Hi, we need a 1U rack server for small hosting firms. They run one big processor with a lot of fast storage, and they swap failed parts themselves, often at night. We'd sell it bare, and the buyer adds processor, memory, drives and cards. Plan on 3,000 a year, and no more than about 1,400 euros to build.

It has to take at least ten U.2 drives (69.85 x 100.45 x 15 mm), changed from the front while it runs, at least twenty DIMMs, at least two PCIe cards plus an OCP NIC 3.0 card, and one processor, 72 x 75 mm, of up to 400 W. The aisle is at 25 °C, but 35 °C on bad days. One failure in the cooling or the mains feed mustn't take it down. Customers stock CRPS supplies (185 x 73.5 x 40 mm, 1,600 W, run at 230 V), so use those, changed from the rear. One that hasn't been released must stay in against a 50 N pull. People should reach the memory without tools, and read a 40 x 18 mm serial label from the cold aisle without moving the server. Screen, keyboard and management network plug in at the back.

It fits EIA-310 posts: 450 mm between them, holes 465.1 mm apart, panel 482.6 mm wide. Keep it within 950 mm behind the post faces, 16 kg as shipped and 20 kg filled. It rides on our slide rails, whose inner strip is 1.5 mm thick with drop-in slots 4.5 mm wide, at 45, 255, 473 and 692 mm behind the panel's front face and 22 mm above the underside. We have an ordinary electronics and metalwork shop, with laser cutting, welding, machining, presses, punching and folding, and outside firms for castings, extrusions, mouldings, boards, coatings and catalogue parts.

# The design

**What 1U leaves me**

The rack pitch is 44.45 mm. I make the body 43.6 mm high, which leaves 0.85 mm to the next server. The widest points are the rail fittings, so they and not the walls have to clear the 450 mm opening.

Heat sets the inside. The processor gives 400 W and twelve drives at 20 W give 240 W. I allow 360 W for memory, cards, fans and losses, so 1,000 W in all. At a 20 K rise that needs 1,000 / (1.2 x 1,005 x 20) = 0.0415 m³/s, or 42 l/s.

For the slides I take 20 kg carried by only four fittings, doubled for a knock: 98 N each. Hauling the server out with its full weight as the pull, shared by two grips, is also 98 N a side.

**Where everything goes**

A drive can't stand on edge, because 69.85 mm is more than the height. Lying flat, one row gives six, so ten drives need two rows, and two rows give twelve. That takes the whole front. Supplies at the front would cost two columns, leaving eight drives, so they go to the rear.

Supplies behind a full-width mainboard would add about 185 mm and bring the depth past 1,020 mm. I put them side by side in the right rear corner and let the mainboard run past them. Twenty-four memory sockets, twelve on each side of the processor, span 292 mm. The supply cage leaves only about 285 mm beside it, so processor and memory sit ahead of the supplies.

The fans stand between drives and mainboard. At the rear they would take the room of the ports and cards. Six 40 mm fans serve the mainboard and two more stand before the supplies. PCIe brackets are 79.2 or 120 mm long and can't stand up in 1U, so the cards lie flat on two riser boards. There are three slots, and the OCP card has its own bay below.

**Twelve drives across 440 mm**

Inside the pan's walls I have 440 mm. Each bay is 72.5 mm: the drive, two 0.5 mm tray walls, two 0.5 mm liner walls and 0.65 mm of total play. Six make 435 mm. With 0.8 mm sheet for trays and liners the same sum gives 73.7 mm a bay and 442 mm, which doesn't fit. One folded liner makes a column of two bays, with ledges for the upper drive. Six liners riveted to the roof make the cage.

Each carrier has a moulded front with a lever on a 2 mm pin. A button with a 2.5 mm stroke frees the lever, and a torsion spring swings it out. A claw beside the pivot catches a window in the liner. Opened to 42°, the lever's heel bears on the liner's front edge, 5.5 mm from the pivot, and a light pull at the tip pries the plug loose.

The backplane lies on the liners' rear flanges, held by seven screws. It is cut with air windows, and air also passes through the 6 mm gap below it.

The front has no room for a label, so the label rides on a flat tab under the left bays. The tab pulls out 40 mm and has 48 x 21.9 mm of unbroken surface behind its finger ridge.

**Getting 400 W out**

The heat sink is copper: a 92 x 124 x 3.8 mm base and 70 fins, 21.6 mm high, ending 0.8 mm under the cover. Aluminium would save weight but conducts about half as well across so thin a base. Four springs press it on. Each is about 32.5 N/mm compressed 3 mm, so together they give about 390 N. The 0.2 mm pad costs 400 x 0.0002 / (8 x 0.072 x 0.075) = 1.9 K.

A clear duct gives the sink three fans of its own. At a 20 K rise, 400 W needs 16.6 l/s, or 5.5 l/s from each fan. With one stopped it is 8.3 l/s each, against 14 l/s in free air. Foam blocks and a plastic baffle hinder air from running back round the fans.

**Sheet, tools and money**

The pan is 1.0 mm galvanised steel and the main cover 0.8 mm. At 1.5 mm those two alone would add about 3.3 kg, and the server would pass 16 kg. Instead I press four ribs, 2 mm high, into the floor. They stay 1 mm below the boards. The processor's backplate, not in the model yet, needs a gap in one of them.

The cost aim settles how the big sheets are made. A die for the pan, at a guess of 120,000 euros, would put 40 euros on every server in the first year. So pan and main cover are turret-punched and folded, with holes kept off the bends. The cage roof and backplane cover have beads and stepped edges, so they get staged press dies and sloped walls. Liners (18,000 a year) and trays (36,000) earn progressive tools. So do the ears, rear wall, riser brackets and blanks, with their many holes and small flanges. One ear bracket serves both sides, turned over.

Carrier fronts, levers and buttons are moulded in PC-ABS with draft and few slides. Studs and pegs are cold-headed.

Cost also splits the electronics. The supplies plug into a six-layer power board of heavy copper, about 180 cm², and cables take 12 V onward. Otherwise the twelve-layer, low-loss mainboard would have to grow by that area.

I buy fans, supplies, sockets, captive screws, standoffs, rivets and switches.

**Closing it up**

The order follows what gets buried. Standoffs and rail studs go into the bare pan first, then label tab, control board and front grille, because the cage covers them. The cage comes as a unit with its backplane, and twelve M3 screws hold it from below. Rivets there would have to be drilled out to replace the control board, and buyers swap failed parts themselves. The screws' bushes are flared flush into the liners' floors, so the carriers slide over them, and stand out 2.8 mm below, on feet pressed up from the pan. Ears, supply partition, supply cage and rear wall follow. The rear wall is riveted to the supply cage as well, which holds up the floor's free rear edge. Then come power board, mainboard, heat sink, fans, baffle, duct and risers, and last the carriers, supplies and covers. The main cover hangs on eight pegs in J-slots. One captive thumbscrew and a slide of about 10 mm free it.

**Check against the brief**

- Rack fit: met. It is 43.6 mm high, 482.6 mm over the ears, with screws 465.1 mm apart, and 447.8 mm over the stud heads. That leaves only 1.1 mm a side between the posts.
- Depth: met, 839 mm behind the post faces, over the cover's thumbscrew.
- Drives, memory, cards: met, with twelve, 24, and three plus the OCP card.
- Front swap: met, without tools. Mounting a new drive on its tray takes four screws.
- 400 W: at 25 °C I estimate 76 °C at the processor's case, to be tested. At 35 °C it is missed, because the sink is good for only 300 W there. Before release it needs a second fin block, fed by heat pipes and tested at 400 W in the filled server, with 35 °C air at the front, all drives working and the case within the processor's own limit. Where the block and its pipes fit, between duct, memory and risers, has still to be worked out.
- One failure: either supply, rated 1,600 W, carries 1,000 W alone, so the mains side is met. Airflow with a fan stopped is to be tested, since a dead fan also lets air back. Below 16.6 l/s at the sink, the fans need flaps.
- Supply held at 50 N: the thinner of the two walls behind the latches, 0.8 mm, sees about 39 MPa, against a yield of 140 MPa or more. The bought latch needs a pull test.
- Memory without tools, label, rear ports: met, by the cover's thumbscrew, the tab's 48 x 21.9 mm surface, and VGA, USB and network sockets.
- Mass: 14.2 kg calculated, met. Filled, about 18 kg of the 20, with 1.9 kg of drives and processor and some 2 kg of memory and cards. The second fin block must still be added to both.
- Rails: the studs match the slots. At 98 N a stud's 3 mm tail sees 14 MPa in shear and, loaded 0.95 mm off the wall, 35 MPa in bending. Soft steel takes about 200 MPa. Met.
- Cost: not costed, and must be, against the 1,400 euros, before tools are ordered. Punched large sheets, repeated liners and carriers, the shared ear bracket and the separate power board serve it.

Some weak spots remain. The lever draws a drive in only over the last 1.8 mm, so the hand does the rest, and the carrier keeps up to 0.5 mm of play. The duct only rests on the mainboard and can lift 1 mm, and its first 15 mm overhang the board's front edge, so it leaks some air. The control board lies under the drive cage, so replacing it means taking the server out of the rack, lifting off both covers, unplugging the backplane and undoing the twelve screws underneath. Changing a fan stops the server, since its whole row lifts out; whether buyers accept that has to be asked. The model lacks the second fin block and its heat pipes, and must get both. The lamp holes in the levers have no light pipes, so nothing there shows at night which drive has failed; they must be added.

design.py (build123d, millimetres) builds the pieces and their assembly, and ends with product, the parts list, where each made piece names the folder of its shop programs. Its other words: bodies: what moves as one, the first standing still; joins: how the copies of a body hold; joints: a tree, each at 0 in the pose drawn; stops: copies that meet at the end of a range; followers: pushed along until they touch; springs: their two ends; cables: drawn only; order: each copy with the way it comes from, and how far; show: about six seconds of the product at work; part_of: the larger machine; limbs: a latch, tab or flap that bends as part of its piece; yearly: how many are made in a year; spec: the ratings, loads, sizes and flows of such a product; tools: tool points with their payload. Part 1 of 2:

FILE: design.py
"""1U single-socket rack server with twelve 2.5-inch bays. The front is y = 0, the pan's underside z = 0."""
from math import cos, radians, sin

from build123d import *


# Chassis
HEIGHT, SIDE, WALL_TOP = 43.6, 221, 41.2
PAN_T, SHEET, THIN, COVER_R = 1.0, 0.8, 0.5, 1.6
FRONT, ROOF_END, COVER_START, SUPPLY_FACE, REAR, COVER_END = 4, 133, 177, 816, 822, 829.8
SKIRT_Z, SKIRT_JOINT, SUNK, SLOPE = 29.5, 89, 0.8, 50
PEG_Y, PEG_Z = (187, 290, 498, 695), 35.5
COVER_SLIDE = 10
FLOOR_RIBS, FLOOR_RIB = [(0, 160, 404), (-50, 378, 304), (0, 467, 404), (0, 589, 404)], (6, 2)  # middle and length; width and height
STUD_Y, STUD_Z, STUD_NECK, STUD_TAIL = (45, 255, 473, 692), 22, 4.2, 3
RAIL_STUD, COVER_PEG = (PAN_T, 1.7, 7, 1.2), (SHEET, 1.35, 6.2, 0.5)  # grip, neck, head across and high
SPARE_HOLES = [(256, 13), (357, 10), (465, 17), (506, 17), (522, 17), (562, 8), (573, 8), (597, 8)]
LID_SCREW, COVER_SCREW = (168, 35.5), (-213, 33)
RIVET_HOLE, RIVET_SINK, COLLAR, VENT, VENT_PITCH = 2.6, 3.8, 1.0, 4, 6
# Rack ears: EIA-310, 1U
PANEL, RACK_HOLES, EAR_T, PLATE_T, EAR_LEG, GRIP = 482.6, 465.1, 2, 1.5, 22, 13
EAR_SCREWS, EAR_SINK, EAR_HOLE, FERRULE, FLARE = [(14, HEIGHT / 2 + z) for z in (-13, 13)], (5.8, 3.2), (232, 13.5), 6.6, 7.4
# Drive bays: SFF-8201 2.5-inch drive, 15 high
BAY_PITCH, ROW_Z, BACKPLANE_Y = 72.5, (7.4, 24.5), 133.5
BAY_X = [1 + BAY_PITCH * (i - 2.5) for i in range(6)]
BAYS = [(x, z) for z in ROW_Z for x in BAY_X]
TOP_RIVET_X, INNER_RIVET_Y, EDGE_RIVET_Y = BAY_PITCH / 2 - 4.5, (11, 63.5, 112), (19, 68, 116)
ROOF_RIVETS = [(x + s * TOP_RIVET_X, y) for x in BAY_X for s in (-1, 1)
               for y in (EDGE_RIVET_Y if abs(x + s * TOP_RIVET_X) > 200 else INNER_RIVET_Y)]
FOOT_Y, FOOT_D, FOOT_TOP, BUSH_X, BUSH_Z, BUSH_SINK = (45, 105), 7, 4.1, 31.5, 19.5, (4.8, 4.2)
FLANGE_W, FLANGE_Z = 8, (10, 38)  # the liners' rear flanges, on which the backplane lies
BUSHES = [x - BUSH_X for x in BAY_X] + [BAY_X[-1] + BUSH_X]  # one on each side of every bay
DRIVE_W, DRIVE_L, DRIVE_H, DRIVE_END, DIMPLE, DIMPLE_D, PLUG_X = 69.85, 100.45, 15, 127.5, 0.6, 4.6, 4.8
PLUG_Z = THIN + DIMPLE + 3.5
DRIVE_SCREWS = [(x, DRIVE_END - y) for x in (-30.86, 30.86) for y in (14, 90.6)]
# Carrier
FACE, SHIELD, MID, DRAFT = -1.2, 15, 8.1, 0.6
PIVOT, LEVER_BACK, LEVER_END, LEVER_SWING, CLAW_X, CLAW_Y = (-30.3, 4.2), 3.8, 16.9, 42, -36.7, 6.5
CLAW_PLAY, PIN_HOLE, PIN_D, PIN_L, KNURL = 0.5, 2, 2.04, 15.6, 2
BOSS_X, TONGUE, TONGUE_Y, BUTTON_STROKE, SPRING_Y, SPRING_X = (-20, 16.6), 10, 9.4, 2.5, 8, (21.2, 33.5)
BUTTON_SPRING = (4, 0.45, SPRING_X[1] - SPRING_X[0])  # outside, wire, fitted length
WIRE, COIL_R, COIL_TURNS, COIL_PITCH, COIL_Z, SPREAD, LEGS = 0.4, 1.75, 5, 0.42, 10.95, 65, (7, 7.9)
# Control strip and pull tab
LUG_X, LUG_Y, LOW_POST = (-205, -40, 125, 213), 9, 3
KEY_X, KEY_Z, LAMP_X, LAMP_Z, RESET_X = (146, 185), 3.9, (160, 165, 170, 175, 199), 4.8, 205
TAB_X, TAB_W, TAB_POST, TAB_STROKE = -141, 48, 20, 40
CONTROL_EDGE, SWITCH_TRAVEL, KEY_STROKE = 4.7, 0.5, 0.8  # the board's edge stops the keys
CONTROL_POSTS, PANEL_RIBBON, LUG_T = [(153, 17), (192, 17)], (172, 26), 1.6
# Boards
BOARD_Z, BOARD_T = 4, 1.6
BOARD_TOP = BOARD_Z + BOARD_T
MAIN_OUTLINE = [(-212, 350), (108, 350), (108, 585), (60, 585), (60, 820), (-113, 820), (-113, 711), (-212, 711),
                (-212, 512), (-217, 512), (-217, 492), (-212, 492)]
MAIN_POSTS = [(-204, 358), (-62, 358), (100, 358), (-204, 410), (100, 490), (100, 577), (-204, 612), (-100, 612), (52, 612),
              (-204, 690), (-70, 700), (52, 700), (-104, 792), (-40, 785), (50, 785)]
MAIN_POSTS += [(-96, 437), (-24, 437), (-96, 577), (-40, 577), (-212, 502)]  # under the sink's weight and the push on the memory
POWER_OUTLINE = [(112, 470), (216, 470), (216, 629), (68, 629), (68, 589), (112, 589)]
POWER_POSTS = [(120, 478), (208, 478), (76, 600), (143, 600), (208, 600)]
CPU, SINK_Z, SINK_T = (-60, 507), BOARD_TOP + 11, 3.8
SINK_SCREWS, SINK_SPRING = [(x, y) for x in (-30, 30) for y in (-53, 53)], (8.4, 1.4, 10.2)
FIN_T, FIN_PITCH, FIN_COUNT, FIN_L, FIN_H = 0.2, 1.3, 70, 92, 21.6
PROCESSOR, PAD_T, CPU_WATTS = (72, 75), 0.2, 400  # the sink cools 400 W in air of 25 C, and 300 W in air of 35 C
DUCT_T, DUCT_TOP, DUCT_SIDE, DUCT_MOUTH, DUCT_Y = 2, 41.8, 47.6, 21, (335, 385, 456, 500)  # front, throat, step and rear
DIMM_Y, DIMM_X = 502, [CPU[0] + s * (57 + 7.8 * i) for s in (-1, 1) for i in range(12)]
JACK_X, USB_X, VGA_X, CODE_X, SWITCH_X, PORT_Z = (-34, -55, -76), 27, -1, 47, (-95, -104), 12
NIC_X, NIC_Z, NIC_SOCKET_Y, NIC_SCREW, GUIDE_RIVET_Y = -156, 12.2, REAR - 118.5, (-200, 10), (730, 790)  # OCP NIC 3.0, 76 x 115
CHOKES = [(-93 + 9.25 * i, 415) for i in range(9)] + [(-26 + 9.25 * i, 587) for i in range(8)]
MAIN_POWER, BOARD_POWER = [(101, 540), (101, 448), (101, 395)], [(128, 555), (150, 492), (172, 492), (200, 550), (182, 565)]
FAN_PLUGS, PANEL_PLUG = [(x, 364) for x in (-185, -140, -100, -86, -38, 18, 70, 84)], (40, 358)
LANE_PLUGS = [(x, 386) for x in (-180, -152, -124, 10, 38, 66)]
# Fans: 40 x 56, holes 32 apart
FAN_PITCH, FAN_Z, FAN_ROWS = 44.5, 21.8, [(-179, 278, 6), (134.5, 404, 2)]
FANS = [(x + FAN_PITCH * i, y) for x, y, count in FAN_ROWS for i in range(count)]
FAN_SCREWS, FAN_STUDS = [(-16, -16), (16, 16)], [(-170, 258), (-68, 258), (30, 258), (130, 384), (185, 384)]
BAFFLE_X, FOAM_T = 111.6, 12
# Supplies: CRPS, 185 x 73.5 x 40
SUPPLY_X, SUPPLY_W, SUPPLY_L, LATCH_ROOT, LATCH_SWING = (182.15, 103.55), 73.5, 185, (-35.7, -45), 3.2
SUPPLY_SOCKET_Y = 612
SUPPLY_END, CAGE_X, CAGE_TOP, PARTITION_X, PARTITION_TABS = SUPPLY_FACE - SUPPLY_L, 65.7, 42.6, 144.1, (655, 725, 795)
CAGE_RIVETS, CAGE_SIDE_RIVETS = [(61, y) for y in (640, 720, 800)], [(651, 14), (787, 14)]
RIB_Y, CAGE_RIBS, PARTITION_RIBS = (640, 800), (82, 126, 166, 207), (12, 31)
CAGE_RIB, PARTITION_RIB = (160, 5, 0.4), (144, 3, 3.5)  # length, width, height
# Rear wall and risers
TIE_RIVET, TIE_W = (811, 33.6), 10  # a flange ties the rear wall to the supply cage
WALL_RIVETS, RISER_Z, SLOT_Z = [(x, 815) for x in (-211, -100, -20, 50)], 40.6, 30.4
SLOTS = [(-10, 52, 809), (-87, -26, 803), (-200, -107, 809)]  # each window's sides, and the face behind it
BLANK_X, SHORT_BLANK, LONG_BLANK = (59, -90, -212), 79.2, 120  # PCIe bracket lengths
RISERS, RISER_L, RISER_HOLES, RISER_HOLE_Z = [(-16.3, 643), (-97.5, 649)], 147, (7, 140), 34.5
RISER_SCREWS, HANDLES, HANDLE_PEG = [(-20, 815), (-102, 815)], [(0, 714), (-112, 735)], 49

ADD, CUT, KEEP = Mode.ADD, Mode.SUBTRACT, Mode.INTERSECT
X, Y, Z = Vector(1, 0, 0), Vector(0, 1, 0), Vector(0, 0, 1)
ON, UNDER = (Align.CENTER, Align.CENTER, Align.MIN), (Align.CENTER, Align.CENTER, Align.MAX)


def about(middle, size):
    return middle - size / 2, middle + size / 2


def facing(at, way):
    return Plane(origin=at, z_dir=way).location


def lying(along, at, way):
    return Plane(origin=at, x_dir=along, z_dir=way).location


def on_board(x, y):
    return Pos(x, y, BOARD_TOP)


def across(y):
    """The sketch plane of x and z at this depth; it faces the front."""
    return Plane.XZ.offset(-y)


def block(x, y, z, mode=ADD):
    with Locations((sum(x) / 2, sum(y) / 2, sum(z) / 2)):
        Box(*(abs(b - a) for a, b in (x, y, z)), mode=mode)


def rods(points, way, d, length, mode=ADD):
    with Locations(*[facing(p, way) for p in points]):
        Cylinder(d / 2, length, align=ON, mode=mode)


def cones(points, way, d0, d1, length, mode=ADD):
    with Locations(*[facing(p, way) for p in points]):
        Cone(d0 / 2, d1 / 2, length, align=ON, mode=mode)


def window(u, v, mode=ADD):
    with Locations((sum(u) / 2, sum(v) / 2)):
        Rectangle(abs(u[1] - u[0]), abs(v[1] - v[0]), mode=mode)


def bent(along, span, points, t, r=None):
    """Sheet of thickness t, bent along a mid-line through points and running over span along x, y or z."""
    plane = {"x": Plane.YZ.offset(min(span)), "y": across(max(span)), "z": Plane.XY.offset(min(span))}[along]
    with BuildSketch(plane) as section:
        with BuildLine():
            FilletPolyline(*points, radius=(r or t) + t / 2)
        trace(line_width=t)
    extrude(section.sketch, amount=abs(span[1] - span[0]), dir=plane.z_dir)


def collars(points, way, t):
    """Drawn collars, tapped M3, on the face through points."""
    rods(points, way, 3 + t, COLLAR)
    rods([Vector(p) - way * t for p in points], way, 3, t + COLLAR, CUT)


def dimples(points, way, d, h, t, hole):
    """Round embosses with a hole, rising from the face through points."""
    behind = [Vector(p) - way * t for p in points]
    cones(points, way, d + 2 * h, d, h)
    cones(behind, way, d + 2 * h, d, h, CUT)
    rods(behind, way, hole, h + t, CUT)


def ribs(plane, points, length, width, h, t):
    """Long embosses, rising from the face in plane."""
    for level, mode in ((0, ADD), (-t, CUT)):
        with BuildSketch(plane.offset(level)) as foot:
            with Locations(*points):
                SlotOverall(length + 2 * h, width + 2 * h)
        extrude(foot.sketch, amount=h, taper=45, mode=mode)


def countersinks(points, way, d, hole, t):
    rods(points, way, hole, t, CUT)
    cones(points, way, d, hole, (d - hole) / 2, CUT)


def perforation(start, columns, rows):
    """Middles of the staggered 2 mm holes in a blank."""
    return [(start + 3 * i, 3.4 * (j - (rows - 1 - i % 2) / 2)) for i in range(columns) for j in range(rows - i % 2)]


# ---------------------------------------------------------------- chassis
STANDOFFS = MAIN_POSTS + POWER_POSTS
LOW_STANDOFFS = [(x, LUG_Y) for x in LUG_X] + CONTROL_POSTS + [(TAB_X, TAB_POST)]
GUIDE_RIVETS = [(NIC_X + s * 44, y) for s in (-1, 1) for y in GUIDE_RIVET_Y]
GUIDE_HOLES = [(4.2, y - sum(GUIDE_RIVET_Y) / 2) for y in GUIDE_RIVET_Y]
FLOOR_RIVETS = CAGE_RIVETS + WALL_RIVETS + GUIDE_RIVETS
FEET = [(x, y) for x in BAY_X for y in FOOT_Y]


def make_pan():
    x = SIDE - PAN_T / 2
    with BuildPart() as pan:
        bent("y", (FRONT, REAR), [(-x, WALL_TOP), (-x, PAN_T / 2), (x, PAN_T / 2), (x, WALL_TOP)], PAN_T)
        block((-218, 218), (0, FRONT), (0, PAN_T))
        block((CAGE_X, SIDE), (SUPPLY_FACE, REAR), (0, HEIGHT), CUT)
        with BuildSketch(Plane.YZ):
            for y in PEG_Y:  # J-slots for the cover's pegs
                with Locations((y + COVER_SLIDE / 2 - 0.3, PEG_Z)):
                    SlotCenterToCenter(COVER_SLIDE + 0.2, 4.8)
                window(about(y + COVER_SLIDE - 0.6, 5.6), (PEG_Z, HEIGHT))
            with Locations(*[(y, STUD_Z) for y in STUD_Y]):
                Circle(1.55)
            with Locations(*SPARE_HOLES):
                Circle(2)
        extrude(amount=SIDE, both=True, mode=CUT)
        for s in (-1, 1):
            collars([(s * (SIDE - PAN_T), y, z) for y, z in EAR_SCREWS + [LID_SCREW]], X * -s, PAN_T)
        rods([(SIDE, y, z) for y, z in CAGE_SIDE_RIVETS], -X, RIVET_HOLE, PAN_T, CUT)
        with BuildSketch():
            with Locations(*STANDOFFS, *LOW_STANDOFFS):
                Circle(2.1)
            with Locations(*FAN_STUDS):
                Circle(1.5)
            with Locations(*[(PARTITION_X + PAN_T / 2, y) for y in PARTITION_TABS]):
                Rectangle(PAN_T + 0.2, 10.6)
        extrude(amount=PAN_T, mode=CUT)
        countersinks([(x, y, 0) for x, y in FLOOR_RIVETS], Z, RIVET_SINK, RIVET_HOLE, PAN_T)
        dimples([(x, y, PAN_T) for x, y in FEET], Z, FOOT_D, FOOT_TOP - PAN_T, PAN_T, 3.4)
        for x, y, length in FLOOR_RIBS:
            ribs(Plane.XY.offset(PAN_T), [(x, y)], length, *FLOOR_RIB, PAN_T)
    return pan.part


def lid_form(roof, inset):
    """All that lies under the outer (inset 0) or inner face (inset SHEET) of the cage roof or the backplane cover."""
    start, end = (FRONT, ROOF_END) if roof else (SKIRT_JOINT, COVER_START)
    top = Plane.XY.offset(HEIGHT - inset)
    with BuildPart() as form:
        block(about(0, 2 * (SIDE + SHEET - inset)), (start - 10, end + 15), (10, HEIGHT - inset))
        fillet(form.edges().filter_by(Axis.Y).group_by(Axis.Z)[-1], COVER_R + SHEET - inset)
        with BuildSketch(top):
            window((-215.5, 215.5), (end - 1.2, end + 20))  # the lip under the next cover
            with Locations((0, 73 if roof else 154.5)):
                RectangleRounded(402, 110, 12) if roof else SlotOverall(400, 13)
        extrude(amount=-SUNK, taper=SLOPE, mode=CUT)
        if roof:
            with BuildSketch(top.offset(-SUNK)):
                with Locations((0, 74.5)):
                    RectangleRounded(376, 94, 10)
            extrude(amount=SUNK, taper=SLOPE)
            for d, front in ((6.8, True), (5.6, False)):  # the small dimples leave a flat for the punch
                seats = [(x, y, HEIGHT - inset) for x, y in ROOF_RIVETS if (y == INNER_RIVET_Y[0]) == front]
                cones(seats, -Z, d, d - 2 * SUNK, SUNK, CUT)
        else:
            cones([(x, 142, HEIGHT - inset) for x in (-197, -66, 66, 197)], -Z, 9, 8, 0.25, CUT)
    return form.part


def trim_lid(start, end):
    block((-SIDE - 1, SIDE + 1), (start, end + 4), (SKIRT_Z, HEIGHT), KEEP)
    for s in (-1, 1):
        block((s * 214, s * 216), (end - 2, end + 4), (SKIRT_Z, HEIGHT), CUT)
        block((s * 216, s * (SIDE + 1)), (end, end + 4), (SKIRT_Z, HEIGHT), CUT)


def make_roof():
    with BuildPart() as roof:
        add(lid_form(True, 0))
        add(lid_form(True, SHEET), mode=CUT)
        trim_lid(FRONT, ROOF_END)
        for s in (-1, 1):
            for y in ((FRONT, EAR_LEG + 0.5), (SKIRT_JOINT - 0.3, ROOF_END)):
                block((s * (SIDE - COVER_R), s * (SIDE + 1)), y, (SKIRT_Z, HEIGHT), CUT)
        rods([(x, y, HEIGHT) for x, y in ROOF_RIVETS], -Z, RIVET_HOLE, 2, CUT)
    return roof.part


def make_backplane_cover():
    with BuildPart() as lid:
        add(lid_form(False, 0))
        add(lid_form(False, SHEET), mode=CUT)
        trim_lid(SKIRT_JOINT, COVER_START)
        block(about(0, 2 * (SIDE - COVER_R + 0.3)), (SKIRT_JOINT, ROOF_END + 0.3), (SKIRT_Z, HEIGHT), CUT)
        with BuildSketch(Plane.YZ) as nose:  # the skirts run forward to a round nose
            window((SKIRT_JOINT, SKIRT_JOINT + 8), (SKIRT_Z, SKIRT_Z + 8))
            with Locations((SKIRT_JOINT + 8, SKIRT_Z + 8)):
                Circle(8, mode=CUT)
            with Locations(LID_SCREW):
                Circle(1.7)
        extrude(amount=SIDE + 1, both=True, mode=CUT)
    return lid.part


def make_cover():
    x, z, y = SIDE + 0.2 + SHEET / 2, HEIGHT - SHEET / 2, COVER_START + 0.3
    with BuildPart() as cover:
        bent("y", (y, COVER_END), [(-x, SKIRT_Z), (-x, z), (x, z), (x, SKIRT_Z)], SHEET, COVER_R)
        with BuildSketch() as notches:
            window((61, SIDE + 2), (SUPPLY_FACE, COVER_END))
            window(SLOTS[1][:2], (805, COVER_END))
            window((-SIDE - 2, COVER_SCREW[0] + 8), (COVER_END - 4, COVER_END))
        extrude(amount=HEIGHT, mode=CUT)
        fillet([e for e in cover.edges().filter_by(Axis.Z) if e.center().Y > 800 and -100 < e.center().X < 100], 3)
        tab = COVER_END - SHEET / 2
        bent("x", about(COVER_SCREW[0], 12), [(COVER_END - 5, z), (tab, z), (tab, 26.5)], SHEET, COVER_R)
        countersinks([(COVER_SCREW[0], COVER_END - SHEET, COVER_SCREW[1])], Y, FLARE, FERRULE, SHEET)
        with BuildSketch():
            for x, y, columns, rows in ((0, 187.5, 64, 2), (56, 772, 2, 9), (-29, 772, 7, 9), (-90, 772, 2, 9)):
                with Locations((x, y)), GridLocations(VENT_PITCH, VENT_PITCH, columns, rows):
                    Rectangle(VENT, VENT)
        extrude(amount=HEIGHT, mode=CUT)
        rods([(-SIDE - 2, y, PEG_Z) for y in PEG_Y], X, 3.1, 2 * SIDE + 4, CUT)
    return cover.part


def make_stud(sizes, as_set=True):
    """A mushroom stud, riveted into a sheet that lies under z = 0: for the rails, or as a peg of the cover."""
    grip, neck, head, high = sizes
    with BuildPart() as stud:
        Cylinder(STUD_NECK / 2, neck, align=ON)
        rods([(0, 0, neck)], Z, head, high)
        Cylinder(STUD_TAIL / 2, grip + (0.4 if as_set else 0.8), align=UNDER)
        if as_set:
            rods([(0, 0, -grip)], -Z, 4.2, 0.4)
    return stud.part


def make_ear_bracket():
    x, y = SIDE + EAR_T / 2, PLATE_T + EAR_T / 2
    with BuildPart() as ear:
        bent("z", about(0, HEIGHT), [(x, EAR_LEG), (x, y), (PANEL / 2, y)], EAR_T, 1.6)
        fillet(ear.edges().filter_by(Axis.Y).group_by(Axis.X)[-1] + ear.edges().filter_by(Axis.X).group_by(Axis.Y)[-1], 1.5)
        countersinks([(RACK_HOLES / 2, PLATE_T + EAR_T, 0)], -Y, FLARE, FERRULE, EAR_T)
        rods([(EAR_HOLE[0], 0, s * EAR_HOLE[1]) for s in (-1, 1)], Y, 3, FRONT, CUT)
        countersinks([(SIDE + EAR_T, y, z - HEIGHT / 2) for y, z in EAR_SCREWS], -X, *EAR_SINK, EAR_T)
    return ear.part


def make_ear_plate(s):
    """The ear's face with its grip; s is 1 on the right and -1 on the left."""
    x = s * (SIDE - PLATE_T / 2)
    with BuildPart() as ear:
        bent("z", about(0, HEIGHT), [(x, -GRIP), (x, PLATE_T / 2), (s * PANEL / 2, PLATE_T / 2)], PLATE_T)
        with BuildSketch(Plane.YZ) as grip:
            Polygon((-GRIP, -17.5), (-2, -HEIGHT / 2), (2, -HEIGHT / 2), (2, HEIGHT / 2), (-2, HEIGHT / 2), (-GRIP, 17.5), align=None)
            fillet(grip.vertices().group_by(Axis.X)[0], 2)
            with Locations((-7.5, -13), (-7.5, 13)):
                Circle(2.5, mode=CUT)
        extrude(amount=PANEL, both=True, mode=KEEP)
        fillet(ear.edges().filter_by(Axis.Y).group_by(Axis.X)[-1 if s > 0 else 0], 1.5)
        rods([(s * RACK_HOLES / 2, 0, 0)], Y, FERRULE, PLATE_T, CUT)
        block((s * 226.5, s * 234.5), (0, PLATE_T), about(EAR_HOLE[1] - 0.7, 6), CUT)
    return ear.part


def make_top_trim():
    with BuildPart() as trim:
        block((-219, 219), (1, FRONT - 0.2), (41.1, HEIGHT))
        block((-219, 219), (2, 7.2), (HEIGHT - SHEET - SUNK, HEIGHT - SHEET))
    return trim.part


def make_grille():
    with BuildPart() as grille:
        block((-217, 218), (0, 3), (PAN_T, 6.8))
        for x in LUG_X:
            block(about(x, 8), (3, LUG_Y + 4), (LOW_POST, LOW_POST + LUG_T))
        rods([(x, LUG_Y, 0) for x in LUG_X], Z, 3.2, 5, CUT)
        block(about(TAB_X, TAB_W + 0.6), (0, 3), (0, 2.9), CUT)
        add(grille_openings(), mode=CUT)
    return grille.part


def grille_openings():
    with BuildPart() as openings:
        with BuildSketch(across(3)):
            for x in (-196 + 6.5 * i for i in range(51)):
                if min(abs(x - lug) for lug in LUG_X) > 6.5:
                    window(about(x, 5), (4.1 if abs(x - TAB_X) < TAB_W / 2 + 4 else 2.2, 5.6))
            with Locations(*[(x, KEY_Z) for x in KEY_X]):
                Rectangle(5.4, 3.4)
            with Locations(*[(x, LAMP_Z) for x in (*LAMP_X, RESET_X)]):
                Circle(0.8)
        extrude(amount=3)
    return openings.part

def make_key():
    with BuildPart() as key:
        block(about(0, 7), (3, CONTROL_EDGE - KEY_STROKE), about(0, 4.6))
        with BuildSketch(across(3)):
            Rectangle(5, 3.1)
        extrude(amount=4, taper=1)
    return key.part

def make_pull_tab():
    with BuildPart() as tab:
        with BuildSketch():
            with Locations((0, 32)):
                RectangleRounded(TAB_W, 76, 2)
            with Locations((0, TAB_POST + TAB_STROKE / 2)):
                SlotOverall(TAB_STROKE + 4.2, 4.6, rotation=90, mode=CUT)
            window((3.9, 5.1), (TAB_POST, TAB_POST + 13), CUT)  # a sprung finger, whose nose clicks behind the post
            window((0, 5.1), (TAB_POST - 0.2, TAB_POST + 1), CUT)
            with Locations((2.5, TAB_POST + 2.2)):
                Circle(0.9)
        extrude(amount=1.6)
        block(about(0, TAB_W - 6), (-6, -4), (1.6, 3))  # finger ridge
    return tab.part


# ---------------------------------------------------------------- drive bays
def make_bay_liner():
    x, floor, top = (BAY_PITCH - THIN) / 2, ROW_Z[0] - THIN / 2, HEIGHT - SHEET - SUNK - THIN / 2
    ledge, back = ROW_Z[1] - THIN / 2, BACKPLANE_Y - THIN / 2
    with BuildPart() as liner:
        bent("y", (FRONT, back - 2), [(8 - x, top), (-x, top), (-x, floor), (x, floor), (x, top), (x - 8, top)], THIN)
        with BuildSketch(Plane.YZ):
            for z in ROW_Z:  # windows for the levers' claws
                window((CLAW_Y - CLAW_PLAY, 12.5), (z + 2, z + 11.2))
            for y in (28, 68, 108):
                window(about(y, 22), (ledge - 1.5, ledge + 4.8))
        extrude(amount=BAY_PITCH, both=True, mode=CUT)
        for s in (-1, 1):
            for y in (28, 68, 108):
                bent("y", about(y, 20), [(s * x, ledge - 2), (s * x, ledge), (s * (x - 4), ledge)], THIN)
            bent("z", FLANGE_Z, [(s * x, back - 3), (s * x, back), (s * (x - FLANGE_W), back)], THIN)
        rods([(s * TOP_RIVET_X, y, HEIGHT) for s in (-1, 1) for y in INNER_RIVET_Y + EDGE_RIVET_Y], -Z, RIVET_HOLE, 3, CUT)
        countersinks([(s * BUSH_X, BACKPLANE_Y, BUSH_Z) for s in (-1, 1)], -Y, *BUSH_SINK, THIN)
        countersinks([(0, y, ROW_Z[0]) for y in FOOT_Y], -Z, *BUSH_SINK, THIN)  # for the foot screws' bushes
    return liner.part


def make_tray():
    x, y = 35.3, SHIELD + THIN / 2
    with BuildPart() as tray:
        bent("y", (SHIELD + 2, BACKPLANE_Y - 0.6), [(-x, 15.6), (-x, THIN / 2), (x, THIN / 2), (x, 15.6)], THIN)
        bent("x", (-33.5, 33.5), [(y, 16), (y, THIN / 2), (SHIELD + 3, THIN / 2)], THIN)
        block(about(x, THIN), (TONGUE_Y, SHIELD + 2), about(MID, TONGUE))  # lies between two ribs of the front, and stiffens the joint
        with BuildSketch():
            with Locations((0, 70)):
                RectangleRounded(48, 80, 4)
            window((-30, 30), (120, BACKPLANE_Y))
        extrude(amount=THIN, mode=CUT)
        with BuildSketch(across(SHIELD + THIN)):  # the shield's vents and screw holes
            with Locations((-1.7, MID + 0.5)), GridLocations(4.9, 4.3, 6, 3):
                Rectangle(4.1, 3.5)
            with Locations(*[(x, MID) for x in BOSS_X]):
                Circle(1.2)
        extrude(amount=THIN, mode=CUT)
        dimples([(x, y, THIN) for x, y in DRIVE_SCREWS], Z, DIMPLE_D, DIMPLE, THIN, 3.2)
    return tray.part


def front_cells():
    """The hollows of the carrier's front, open to the rear: two for air, and the button's guide."""
    with BuildPart() as cells:
        with BuildSketch(across(SHIELD)):
            window((-26.2, 17.7), about(MID, 13.6))
            window(about(BOSS_X[0], 1.2), about(MID, 14), CUT)
            with Locations(*[(x, MID) for x in BOSS_X]):
                Circle(2.3, mode=CUT)
        extrude(amount=SHIELD - LEVER_BACK - 0.2, taper=DRAFT)
        with BuildSketch(across(SHIELD)):
            window((19.3, 32.6), about(MID, 13.8))
            window((32, SPRING_X[1] + 0.1), about(MID, 4.6))  # the spring's seat
        extrude(amount=SHIELD - 0.2, taper=DRAFT)
    return cells.part


def make_carrier_front():
    with BuildPart() as front:
        with BuildSketch(across(SHIELD)):
            window((-35.3, 35), about(MID, 16))
        extrude(amount=SHIELD - FACE, taper=DRAFT)
        with BuildSketch(across(SHIELD)):
            window((34, 35.55), about(MID, 16))
            window((34, 36), about(MID, TONGUE + 0.1), CUT)
        extrude(amount=SHIELD - TONGUE_Y, taper=DRAFT)
        with BuildSketch():  # room for the lever, round two lugs; their shoulder stops it when the carrier is out
            Polygon((-36, -2), (LEVER_END + 0.3, -2), (LEVER_END + 0.4, LEVER_BACK + 0.2), (PIVOT[0], LEVER_BACK + 0.2),
                    (PIVOT[0], 6.1), (-36, 6.1), align=None)
            with Locations(PIVOT):
                Circle(2.6, mode=CUT)
            Polygon((PIVOT[0] - 2.6, PIVOT[1]), PIVOT, (PIVOT[0], 7), (PIVOT[0] - 2.7, 7), align=None, mode=CUT)
        extrude(amount=2 * MID + 1, mode=CUT)
        add(front_cells(), mode=CUT)
        for x, h, y in (((-37, -25.9), 11.9, 8.8), ((-37, -27.5), 11.9, 12.3), ((16, 19.6), 12.3, LEVER_BACK + 0.2),
                        ((16, 28.3), 12.2, 0.2), ((28, 32.5), 12.2, FACE + 0.45)):
            with BuildSketch(across(FACE)):
                window(x, about(MID, h))
            extrude(amount=FACE - y, taper=DRAFT, mode=CUT)
        rods([(x, SHIELD, MID) for x in BOSS_X], -Y, 1.8, 7, CUT)
        rods([(*PIVOT, 0)], Z, PIN_HOLE, 2 * MID, CUT)
    return front.part


def lever_openings():
    with BuildPart() as openings:
        with BuildSketch(across(FACE)):
            with Locations((0.3, MID)), GridLocations(4.8, 0, 6, 1):
                Rectangle(3.7, 12.6)
        extrude(amount=FACE - LEVER_BACK, taper=1)
        with BuildSketch(across(FACE)):
            with Locations((-21.3, MID)), GridLocations(4.8, 0, 3, 1):
                Rectangle(3.4, 12.6)
            with Locations((-21.6, 2.9)):
                SlotOverall(9.6, 4.4, mode=CUT)
        extrude(amount=-1.4)
        rods([(x, FACE, 2.9) for x in (-24.1, -19.1)], Y, 1.8, LEVER_BACK - FACE)  # lamp windows without light pipes
    return openings.part


def make_lever():
    x, y = PIVOT
    with BuildPart() as lever:
        with BuildSketch(Plane.XY.offset(MID)):
            Polygon((x - 3.9, -0.5), (-28.2, FACE), (LEVER_END, FACE), (LEVER_END, LEVER_BACK), (x + 3.6, LEVER_BACK), (x + 3, y + 2.2),
                    (x - 2, y + 4.5), (CLAW_X, y + 4.5), (CLAW_X, CLAW_Y), (x - 3.9, CLAW_Y), align=None)
        extrude(amount=7.85, both=True, taper=DRAFT)
        with BuildSketch(Plane.XY.offset(MID)):  # the tongue, whose steep back cams the button aside
            Polygon((LEVER_END - 1, 0.6), (LEVER_END + 2, 0.6), (LEVER_END + 2, 1.2), (LEVER_END + 0.4, 3.7), (LEVER_END - 1, 3.7), align=None)
        extrude(amount=3, both=True)
        for s in (-1, 1):  # room for the lugs
            block((-38, -26.3), (1.2, 10), (MID + s * 5.6, MID + s * 9), CUT)
        block((-38, -23), (y - COIL_R - WIRE / 2, 10), (COIL_Z - WIRE / 2, MID + 9), CUT)  # room for the spring
        add(lever_openings(), mode=CUT)
        rods([(x, y, 0)], Z, PIN_HOLE + 0.25, 2 * MID, CUT)
    return lever.part


def make_button():
    with BuildPart() as button:
        with BuildSketch(Plane.XY.offset(MID)):
            Polygon((17.3, -2), (18.1, -2.8), (24.7, -2.8), (25.5, -2), (25.5, 0.4), (17.3, 0.4), align=None)
        extrude(amount=5.9, both=True, taper=DRAFT)
        with BuildSketch(Plane.XY.offset(MID)):
            window((19.5, 25.5), (0.3, 1.4))
            window((19.5, SPRING_X[0]), (0.3, SHIELD - 0.15))
            window((19.5, 32.55 - BUTTON_STROKE), (SHIELD - 1.5, SHIELD - 0.15))
        extrude(amount=6.55, both=True, taper=DRAFT)
        rods([(20.5, SPRING_Y, MID)], X, 2.8, 4.5)
    return button.part


def make_lever_pin():  # a straight knurl at its top end, drawn plain, bites into the upper lug
    with BuildPart() as pin:
        Cylinder(PIN_D / 2, PIN_L)
        chamfer(pin.edges().filter_by(GeomType.CIRCLE), 0.2)
    return pin.part


def make_lever_spring():
    top = (COIL_TURNS + (180 - SPREAD) / 360) * COIL_PITCH
    a = radians(SPREAD)
    with BuildPart() as spring:
        rods([(0, 0, -WIRE / 2)], Z, 2 * COIL_R + WIRE, top + WIRE)
        rods([(0, 0, -WIRE / 2)], Z, 2 * COIL_R - WIRE, top + WIRE, CUT)
        rods([(0, 0.01 - COIL_R, 0.01)], X, WIRE, LEGS[0])
        rods([((0.01 - COIL_R) * sin(a), (COIL_R - 0.01) * cos(a), top - 0.01)], Vector(cos(a), sin(a)), WIRE, LEGS[1])
    return spring.part


def make_coil_spring(outer, wire, length):
    with BuildPart() as spring:
        Cylinder(outer / 2, length, align=ON)
        Hole(outer / 2 - wire)
    return spring.part


# ---------------------------------------------------------------- cooling
def make_fan_bracket(row):
    x, y, count = FAN_ROWS[row]
    xs, web, foot = [x + FAN_PITCH * i for i in range(count)], y - SHEET / 2, PAN_T + SHEET / 2
    with BuildPart() as bracket:
        bent("x", (x - 22, xs[-1] + 22), [(y - 27, foot), (web, foot), (web, 42.2), (y - 12, 42.2)], SHEET)
        with BuildSketch(across(y)):
            with Locations(*[(x, FAN_Z) for x in xs]):
                Circle(17.5)
                with Locations(*FAN_SCREWS):
                    Circle(1.6)
        extrude(amount=SHEET, mode=CUT)
        rods([(*p, 0) for p in FAN_STUDS if abs(p[1] - y) < 30], Z, 3.4, 3, CUT)
    return bracket.part


def make_air_baffle():
    x, y = BAFFLE_X, FAN_ROWS[0][1] - SHEET / 2
    with BuildPart() as baffle:
        bent("z", (1.4, 42.2), [(66, y), (x, y), (x, y + 5)], SHEET)
        block(about(x, SHEET), (y + 4, 402.8), (4, 39.6))
        bent("y", (326, 390), [(x, 30), (x, 41.8), (158, 41.8)], SHEET)
        bent("y", (290, 370), [(x, 10), (x, PAN_T + SHEET / 2), (124, PAN_T + SHEET / 2)], SHEET)
        block((76, 102), (y - 1, y + 1), (37, HEIGHT), CUT)  # the drive cables pass here
    return baffle.part


def make_air_duct():
    """Leads the air of three fans into the heat sink"""
    front, throat, step, rear = DUCT_Y
    left, right, under = CPU[0] - DUCT_SIDE, CPU[0] + DUCT_SIDE, Plane.XY.offset(DUCT_TOP - DUCT_T)
    with BuildPart() as duct:
        with BuildSketch(under):
            Polygon((left - DUCT_T / 2, front), (DUCT_MOUTH + 1, front), (right + DUCT_T / 2, throat + 0.3),
                    (right + DUCT_T / 2, CPU[1] - FIN_L / 2 - 0.6), (left - DUCT_T / 2, CPU[1] - FIN_L / 2 - 0.6), align=None)
        extrude(amount=DUCT_T)
        with BuildSketch(under):
            window(about(left, DUCT_T), (front, rear))
            Polygon((DUCT_MOUTH - 1, front), (DUCT_MOUTH + 1, front), (right + DUCT_T / 2, throat + 0.3), (right + DUCT_T / 2, rear),
                    (right - DUCT_T / 2, rear), (right - DUCT_T / 2, throat - 0.3), align=None)
        extrude(amount=BOARD_TOP + DUCT_T - DUCT_TOP, taper=0.5)
        block(about(CPU[0], 110), (step, rear), (0, SINK_Z - 2.4), CUT)  # passes over the processor's socket
    return duct.part


def make_foam_block():  # fills the gap beside a fan
    with BuildPart() as foam:
        Box(21, 41.6, FOAM_T, align=ON)
        block((2, 10.5), (-21, -7), (0, FOAM_T), CUT)  # cables pass here
    return foam.part


def make_sink_base(t=SINK_T):  # its underside is ground flat
    with BuildPart() as base:
        with BuildSketch():
            RectangleRounded(92, 124, 4)
            with Locations(*SINK_SCREWS):
                Circle(2.7, mode=CUT)
        extrude(amount=t)
    return base.part


def make_fin_stack():
    with BuildPart() as fins:
        Box(FIN_L, FIN_H, (FIN_COUNT - 1) * FIN_PITCH + FIN_T, align=(Align.MIN,) * 3)
        with Locations(*[(0, FIN_T, FIN_T + FIN_PITCH * i) for i in range(FIN_COUNT - 1)]):
            Box(FIN_L, FIN_H - 2 * FIN_T, FIN_PITCH - FIN_T, align=(Align.MIN,) * 3, mode=CUT)
    return fins.part


# ---------------------------------------------------------------- supply cage and rear
def latch_slot():
    block((CAGE_X - 1, PARTITION_X + 2), (SUPPLY_FACE - 13, SUPPLY_FACE - 5.4), (10, 22), CUT)


def make_supply_cage():
    inner, outer, top, foot = CAGE_X + SHEET / 2, SIDE - PAN_T - SHEET / 2, CAGE_TOP - SHEET / 2, PAN_T + SHEET / 2
    stop = SUPPLY_END - SHEET / 2
    with BuildPart() as cage:
        bent("y", (622, SUPPLY_FACE), [(56.5, foot), (inner, foot), (inner, top), (outer, top), (outer, 3)], SHEET)
        block((50, CAGE_X + SHEET), (808, SUPPLY_FACE), (0, 3.5), CUT)
        for x in SUPPLY_X:
            block(about(x, 16), (620, SUPPLY_END + 2), (40, HEIGHT), CUT)
            bent("x", about(x, 13), [(SUPPLY_END + 3, top), (stop, top), (stop, 34)], SHEET)
        block((SIDE - 4, SIDE), (PEG_Y[-1] - 5, PEG_Y[-1] + COVER_SLIDE + 5), (31, HEIGHT), CUT)
        block((SIDE - 3, SIDE), about(STUD_Y[-1], 6), (0, STUD_Z + 3), CUT)  # passes over a rail stud's tail
        latch_slot()
        for x in SUPPLY_X:
            block(about(x + 2.5, 28), (750, SUPPLY_FACE), (40, HEIGHT), CUT)
        for y in PARTITION_TABS:
            block(about(PARTITION_X + PAN_T / 2, PAN_T + 0.2), about(y, 10.6), (40, HEIGHT), CUT)
        rods([(*p, 0) for p in CAGE_RIVETS], Z, RIVET_HOLE, 3, CUT)
        countersinks([(outer - SHEET / 2, y, z) for y, z in CAGE_SIDE_RIVETS], X, RIVET_SINK, RIVET_HOLE, SHEET)
        countersinks([(CAGE_X + SHEET, *TIE_RIVET)], -X, RIVET_SINK, RIVET_HOLE, SHEET)
        under = Plane(origin=(0, 0, CAGE_TOP - SHEET), x_dir=Y, z_dir=-Z)
        ribs(under, [(sum(RIB_Y) / 2, x) for x in CAGE_RIBS], *CAGE_RIB, SHEET)
    return cage.part


def make_partition():
    with BuildPart() as wall:
        with BuildSketch(Plane.YZ.offset(PARTITION_X)):
            window((SUPPLY_END + 1, SUPPLY_FACE), (PAN_T, CAGE_TOP - SHEET))
            for y in PARTITION_TABS:
                window(about(y, 10), (0.1, CAGE_TOP))
        extrude(amount=PAN_T)
        latch_slot()
        face = Plane(origin=(PARTITION_X, 0, 0), x_dir=-Y, z_dir=-X)
        ribs(face, [(-sum(RIB_Y) / 2 + 2, z) for z in PARTITION_RIBS], *PARTITION_RIB, PAN_T)
    return wall.part


PORTS = ([(about(x, 16.4), (5.4, 19.2)) for x in JACK_X] + [(about(USB_X, 14.6), (5.4, 20)), (about(VGA_X, 31), about(PORT_Z, 11)),
         (about(CODE_X, 11), about(PORT_Z - 1, 9)), (about(NIC_X, 76.6), about(NIC_Z, 14.4))])


def make_rear_wall():
    y, foot, top, sill = REAR - PAN_T / 2, 1.5 * PAN_T, RISER_Z - PAN_T / 2, 23.5
    solid = PORTS + [((a, b), (22, HEIGHT)) for a, b, _ in SLOTS] + [((-26, CAGE_X), (21, HEIGHT)), ((-220, -200), (27, HEIGHT)),
                     (about(NIC_SCREW[0], 8), about(NIC_SCREW[1], 8))] + [(about(x, 5.4), about(PORT_Z - 1, 5.4)) for x in SWITCH_X]
    vents = [(x, z) for x in range(-214, 62, 4) for z in (6.4 + 4 * j for j in range(8))
             if not any(u[0] - 2.3 < x < u[1] + 2.3 and v[0] - 2.3 < z < v[1] + 2.3 for u, v in solid)]
    with BuildPart() as wall:
        bent("x", (-218.8, CAGE_X - 0.2), [(810.5, foot), (y, foot), (y, top), (810.5, top)], PAN_T)
        for x in ((-220, -207), (-98.2, -87), (54.5, CAGE_X)):  # the risers pass here
            block(x, (800, REAR), (RISER_Z - 2 * PAN_T, HEIGHT), CUT)
        tie, low = CAGE_X - PAN_T / 2, TIE_RIVET[1] - TIE_W / 2
        block((tie - 3, CAGE_X), (800, REAR), (low - 2, HEIGHT), CUT)
        bent("z", (low, low + TIE_W), [(tie - 4, y), (tie, y), (tie, TIE_RIVET[0] - TIE_W / 2)], PAN_T)
        rods([(CAGE_X, *TIE_RIVET)], -X, RIVET_HOLE, PAN_T, CUT)
        for i, (a, b, face) in enumerate(SLOTS):
            block((a, b), (800, REAR), (sill - 2, HEIGHT if i == 1 else SLOT_Z + 6), CUT)
            bent("x", (a + 1.2, b - 1.2), [(y, sill - 3), (y, sill), (face + 0.6, sill)], PAN_T)
        with BuildSketch(across(REAR)):
            for u, v in PORTS:
                window(u, v)
            with Locations(*vents):
                Rectangle(2.4, 2.4)
            with Locations(*[(x, PORT_Z - 1) for x in SWITCH_X]):
                Circle(2.7)
            with Locations(COVER_SCREW):
                Circle(2.1)
        extrude(amount=PAN_T, mode=CUT)
        with BuildSketch(Plane.XY.offset(RISER_Z)):
            with Locations(*[(x, 815) for x in (*range(-198, -108, 4), *range(-10, 52, 4))]):
                Rectangle(2.4, 2.4)
        extrude(amount=-PAN_T, mode=CUT)
        rods([(*p, 0) for p in WALL_RIVETS], Z, RIVET_HOLE, 3, CUT)
        collars([(*p, RISER_Z - PAN_T) for p in RISER_SCREWS], -Z, PAN_T)
        collars([(NIC_SCREW[0], REAR - PAN_T, NIC_SCREW[1])], -Y, PAN_T)
    return wall.part


def slot_flange(slot, end):
    """The flange of a riser bracket that carries a card's bracket, with an ear for its screw."""
    a, b, face = SLOTS[slot]
    s = 1 if BLANK_X[slot] > a else -1
    y, top, ear = face - SHEET / 2, RISER_Z + SHEET / 2, BLANK_X[slot] - s * 1.5 * SHEET
    bent("x", (end, ear - s * 2), [(face - 6, top), (y, top), (y, 21)], SHEET)
    bent("z", (25, 36), [(ear - s * 3, y), (ear, y), (ear, face + 9)], SHEET)
    block((a + 3, b - 3), (face - 1, face), about(SLOT_Z, 12), CUT)
    collars([(ear - s * SHEET / 2, face + 5, SLOT_Z)], X * -s, SHEET)


def riser_plate(riser, outline):
    with BuildSketch(Plane.XY.offset(RISER_Z)) as plate:
        Polygon(*outline, align=None)
        fillet([v for v in plate.vertices() if v.Y < 796], 4)
        window(about(RISER_SCREWS[riser][0], 8), (795, REAR - 2))
        with Locations(RISER_SCREWS[riser]):
            Circle(1.7, mode=CUT)
        with Locations(HANDLES[riser]), GridLocations(0, 2 * HANDLE_PEG - 4, 1, 2):
            SlotCenterToCenter(4, 3.2, rotation=90, mode=CUT)
    extrude(plate.sketch, amount=SHEET)


def make_twin_riser_bracket():
    x, y = RISERS[0]
    tab, top = x + BOARD_T + SHEET / 2, RISER_Z + SHEET / 2
    with BuildPart() as bracket:
        riser_plate(0, [(-60, 632), (38, 632), (38, 792), (60, 792), (60, 805), (-25, 805), (-25, 799), (-88, 799), (-88, 784), (-60, 784)])
        slot_flange(0, -14)
        slot_flange(1, -26)
        for hole in RISER_HOLES:  # two tabs for the riser board
            block((tab - 11, tab + 2), about(y + hole, 12), (RISER_Z, HEIGHT), CUT)
            bent("y", about(y + hole, 9), [(tab + 3, top), (tab, top), (tab, 30.5)], SHEET)
        collars([(tab + SHEET / 2, y + hole, RISER_HOLE_Z) for hole in RISER_HOLES], X, SHEET)
    return bracket.part


def make_riser_bracket():
    x, y = RISERS[1]
    tab, top = x + BOARD_T + SHEET / 2, RISER_Z + SHEET / 2
    with BuildPart() as bracket:
        riser_plate(1, [(-130, y - 5), (tab - 1.6, y - 5), (tab - 1.6, 805), (-209, 805), (-209, 794), (-130, 794)])
        slot_flange(2, -108)
        for hole in RISER_HOLES:
            bent("y", about(y + hole, 12), [(tab - 6, top), (tab, top), (tab, 30.5)], SHEET)
        collars([(tab + SHEET / 2, y + hole, RISER_HOLE_Z) for hole in RISER_HOLES], X, SHEET)
    return bracket.part


def make_riser_handle(as_set=True):
    """A strap that lies flat; its staked pegs slide in slots, so that it arches when it is pulled."""
    pegs = [(0, s * HANDLE_PEG, 0) for s in (-1, 1)]
    with BuildPart() as handle:
        with BuildSketch():
            RectangleRounded(12, 108, 3)
        extrude(amount=1.1)
        rods(pegs, -Z, 3, SHEET + (0.6 if as_set else 1.5))
        if as_set:
            rods([(x, y, -SHEET) for x, y, _ in pegs], -Z, 4.7, 0.6)
    return handle.part


def make_slot_blank(length):
    """A PCIe bracket, 18.42 wide; the origin is at the outer face of its tab."""
    with BuildPart() as blank:
        bent("z", about(0, 18.42), [(SHEET / 2, 10.6), (SHEET / 2, -SHEET / 2), (length, -SHEET / 2)], SHEET)
        for s in (-1, 1):
            block((length - 7.3, length), (-1, 1), (s * 5.1, s * 10), CUT)
            block((-1, 3), (-1, 11), (s * 5.5, s * 10), CUT)
        with BuildSketch(across(0)):
            with Locations(*perforation(9, 20 if length < 100 else 33, 4)):
                Circle(1)
        extrude(amount=SHEET, mode=CUT)
        rods([(0, 5 + SHEET, 0)], X, 3.4, SHEET, CUT)
    return blank.part

def make_card_blank():
    z = 6.6
    with BuildPart() as blank:
        bent("x", about(0, 75.6), [(-7, -z), (SHEET / 2, -z), (SHEET / 2, z), (-7, z)], SHEET)
        screw = (NIC_SCREW[0] - NIC_X, NIC_SCREW[1] - NIC_Z)
        block((screw[0] - 4, -37), (0, SHEET), (-5.4, 2))
        with BuildSketch(across(SHEET)):
            with Locations(*perforation(-33, 23, 3)):
                Circle(1)
            with Locations(screw):
                Circle(1.7)
        extrude(amount=SHEET, mode=CUT)
    return blank.part


def make_card_guide():
    with BuildPart() as guide:
        block((-3, 9), about(0, 90), (0, 1))
        block((-3, 0), about(0, 90), (0, 9.6))
        block((-3, -1.5), about(0, 90), (6.4, 8.3), CUT)
        rods(GUIDE_HOLES, Z, RIVET_HOLE, 1, CUT)
    return guide.part


# ---------------------------------------------------------------- bare boards
def make_board(outline, holes, windows=(), t=BOARD_T):
    with BuildPart() as board:
        with BuildSketch() as routed:
            Polygon(*outline, align=None)
            for u, v in windows:
                window(u, v, CUT)
            fillet(routed.vertices(), 0.8)
            with Locations(*holes):
                Circle(1.6, mode=CUT)
        extrude(amount=t, dir=Z)
    return board.part


# The backplane's y points down, and the riser board's x to the rear.
BACKPLANE_OUTLINE = [(-217, -41), (218, -41), (218, -7.2), (-217, -7.2)]
BACKPLANE_HOLES = [(x, -BUSH_Z) for x in BUSHES]
BACKPLANE_WINDOWS = [((x - 8, x + 27), (-z - 15, -z - 9.6)) for x, z in BAYS if z < 20] + [((x - 24, x + 27), (-42, -34.5)) for x in BAY_X]
BACKPLANE_POWER, BACKPLANE_LANES = [(BAY_X[i] - 21.3, -23.8) for i in (5, 2)], [(x - 2, -ROW_Z[0] - PLUG_Z) for x in BAY_X]
FINGER_Z, RISER_KEY, SLOT_Y = 9, 100.15, 70.15  # PCIe x16 card edge
CARD_SEATS = {1: (SLOT_Y + SLOTS[0][2] - SLOTS[1][2], SLOT_Z - 6), -1: (SLOT_Y, SLOT_Z + 6)}  # a card on the left lies face down
RISER_OUTLINE = [(0, 17.4), (28, 17.4), (28, FINGER_Z), (112.3, FINGER_Z), (112.3, 17.4), (RISER_L, 17.4), (RISER_L, 22), (164, 22),
                 (164, 38.5), (RISER_L, 38.5), (RISER_L, 40.3), (0, 40.3)]
TIP_SLOT = ((158, 159.8), about(SLOT_Z, 11.2))  # takes the tip of the left card's bracket; the board's end backs that of the right one
CONTROL_OUTLINE = [(138, CONTROL_EDGE), (208, CONTROL_EDGE), (208, 32), (138, 32)]


def make_mainboard():
    return make_board(MAIN_OUTLINE, MAIN_POSTS)


def make_power_board():
    return make_board(POWER_OUTLINE, POWER_POSTS)


def make_backplane():
    return make_board(BACKPLANE_OUTLINE, BACKPLANE_HOLES, BACKPLANE_WINDOWS)


def make_riser_board():
    return make_board(RISER_OUTLINE, [(x, RISER_HOLE_Z) for x in RISER_HOLES], [(about(RISER_KEY, 1.9), (8, 17.4)), TIP_SLOT])


def make_control_board():
    return make_board(CONTROL_OUTLINE, CONTROL_POSTS, t=1)


# ---------------------------------------------------------------- bought parts
def make_rivet(grip, head=RIVET_SINK, sunk=True):
    """A countersunk tubular rivet as set; the sheets lie under z = 0. If not sunk, its head stands in a dimple."""
    depth = (head - RIVET_HOLE) / 2 if sunk else SUNK
    with BuildPart() as rivet:
        cones([(0, 0, 0 if sunk else depth)], -Z, head, head - 2 * depth, depth)
        Cylinder(1.25, grip, align=UNDER)
        rods([(0, 0, -grip)], -Z, 3.8, 0.5)
        rods([(0, 0, 1)], -Z, 1.7, grip + 2, CUT)
    return rivet.part


def cross_recess(z, size, depth):
    for x, y in ((size, size / 4), (size / 4, size)):
        block(about(0, x), about(0, y), (z - depth, z), CUT)


def make_screw(d, length, head, high, sunk=False):
    with BuildPart() as screw:
        Cylinder(d / 2, length, align=UNDER)
        if sunk:
            cones([(0, 0, 0)], -Z, head, d, high)
        else:
            Cylinder(head / 2, high, align=ON)
            fillet(screw.edges().group_by(Axis.Z)[-1], high / 2)
        cross_recess(0 if sunk else high, d * 0.8, 1)
    return screw.part


def make_pin(d, length, bore=0):
    with BuildPart() as pin:
        Cylinder(d / 2, length, align=ON)
        if bore:
            Hole(bore / 2)
    return pin.part


def make_rivet_bush():
    """As set: its spigot is flared flush into the sheet, which lies on z = 0."""
    flare, spigot = BUSH_SINK
    with BuildPart() as bush:
        cones([(0, 0, 0)], Z, flare, spigot, (flare - spigot) / 2)
        Cylinder(spigot / 2, THIN, align=ON)
        rods([(0, 0, THIN)], Z, 5.5, 2.8)
        Hole(1.5)
    return bush.part


def make_nut():  # with a nylon insert
    with BuildPart() as nut:
        with BuildSketch():
            RegularPolygon(2.75, 6, major_radius=False)
        extrude(amount=2.4)
        cones([(0, 0, 2.4)], Z, 5.2, 4.4, 1.6)
        Hole(1.5)
    return nut.part


def make_sink_screw():
    with BuildPart() as screw:
        Cylinder(4.5, 3, align=ON)
        Cylinder(2.5, 16, align=UNDER)
        Cylinder(2, 22, align=UNDER)
        with BuildSketch(Plane.XY.offset(3)):
            RegularPolygon(1.25, 6, major_radius=False)
        extrude(amount=-2, mode=CUT)
    return screw.part


def make_thumbscrew(d, grip, sleeve, top, tip):
    """A captive panel screw: ferrule, flared into a countersink, screw and knurled cap. The panel lies under z = 0."""
    with BuildPart() as ferrule:
        Cylinder(FERRULE / 2, grip, align=UNDER)
        cones([(0, 0, -grip)], Z, FLARE, FERRULE, (FLARE - FERRULE) / 2)
        Cylinder(5, 1, align=ON)
        Cylinder(4, sleeve, align=ON)
        Hole(d / 2 + 0.1)
    with BuildPart() as screw:
        rods([(0, 0, top)], -Z, 7.5, 1.5)
        rods([(0, 0, top)], -Z, d, top - tip)
        block(about(0, 5.2), about(0, 5.2), (top - 2.5, top - 1.5))
        cross_recess(top, 4.4, 1.2)
    with BuildPart() as cap:
        with BuildSketch(Plane.XY.offset(top)):
            Circle(6.2)
            with PolarLocations(6.3, 24):
                Rectangle(0.6, 0.6, rotation=45, mode=CUT)
        extrude(amount=-11.5)
        rods([(0, 0, top - 3)], -Z, 8.2, 9, CUT)
        add(screw.part, mode=CUT)
        rods([(0, 0, top)], -Z, 7.5, 1.5, CUT)
    return ferrule.part, screw.part, cap.part


def impeller(y, depth):
    rods([(0, y, 0)], Y, 21, depth)
    with Locations(*[Pos(0, y + depth / 2, 0) * Rot(0, 72 * i, 0) * Pos(0, 0, 13.2) * Rot(0, 0, 40) for i in range(5)]):
        Box(14, 0.8, 7.6)


def make_fan():
    with BuildPart() as fan:
        block(about(0, 40), (0, 56), about(0, 40))
        rods([(0, 0, 0)], Y, 37.6, 56, CUT)
        rods([(x, y, z) for x in (-16, 16) for z in (-16, 16) for y in (0, 49)], Y, 3, 7, CUT)
        impeller(2, 24)
        impeller(26, 28)
        with Locations(*[Pos(0, 28, 0) * Rot(0, a, 0) for a in (45, 135)]):
            Box(39, 2, 1.5)
    return fan.part
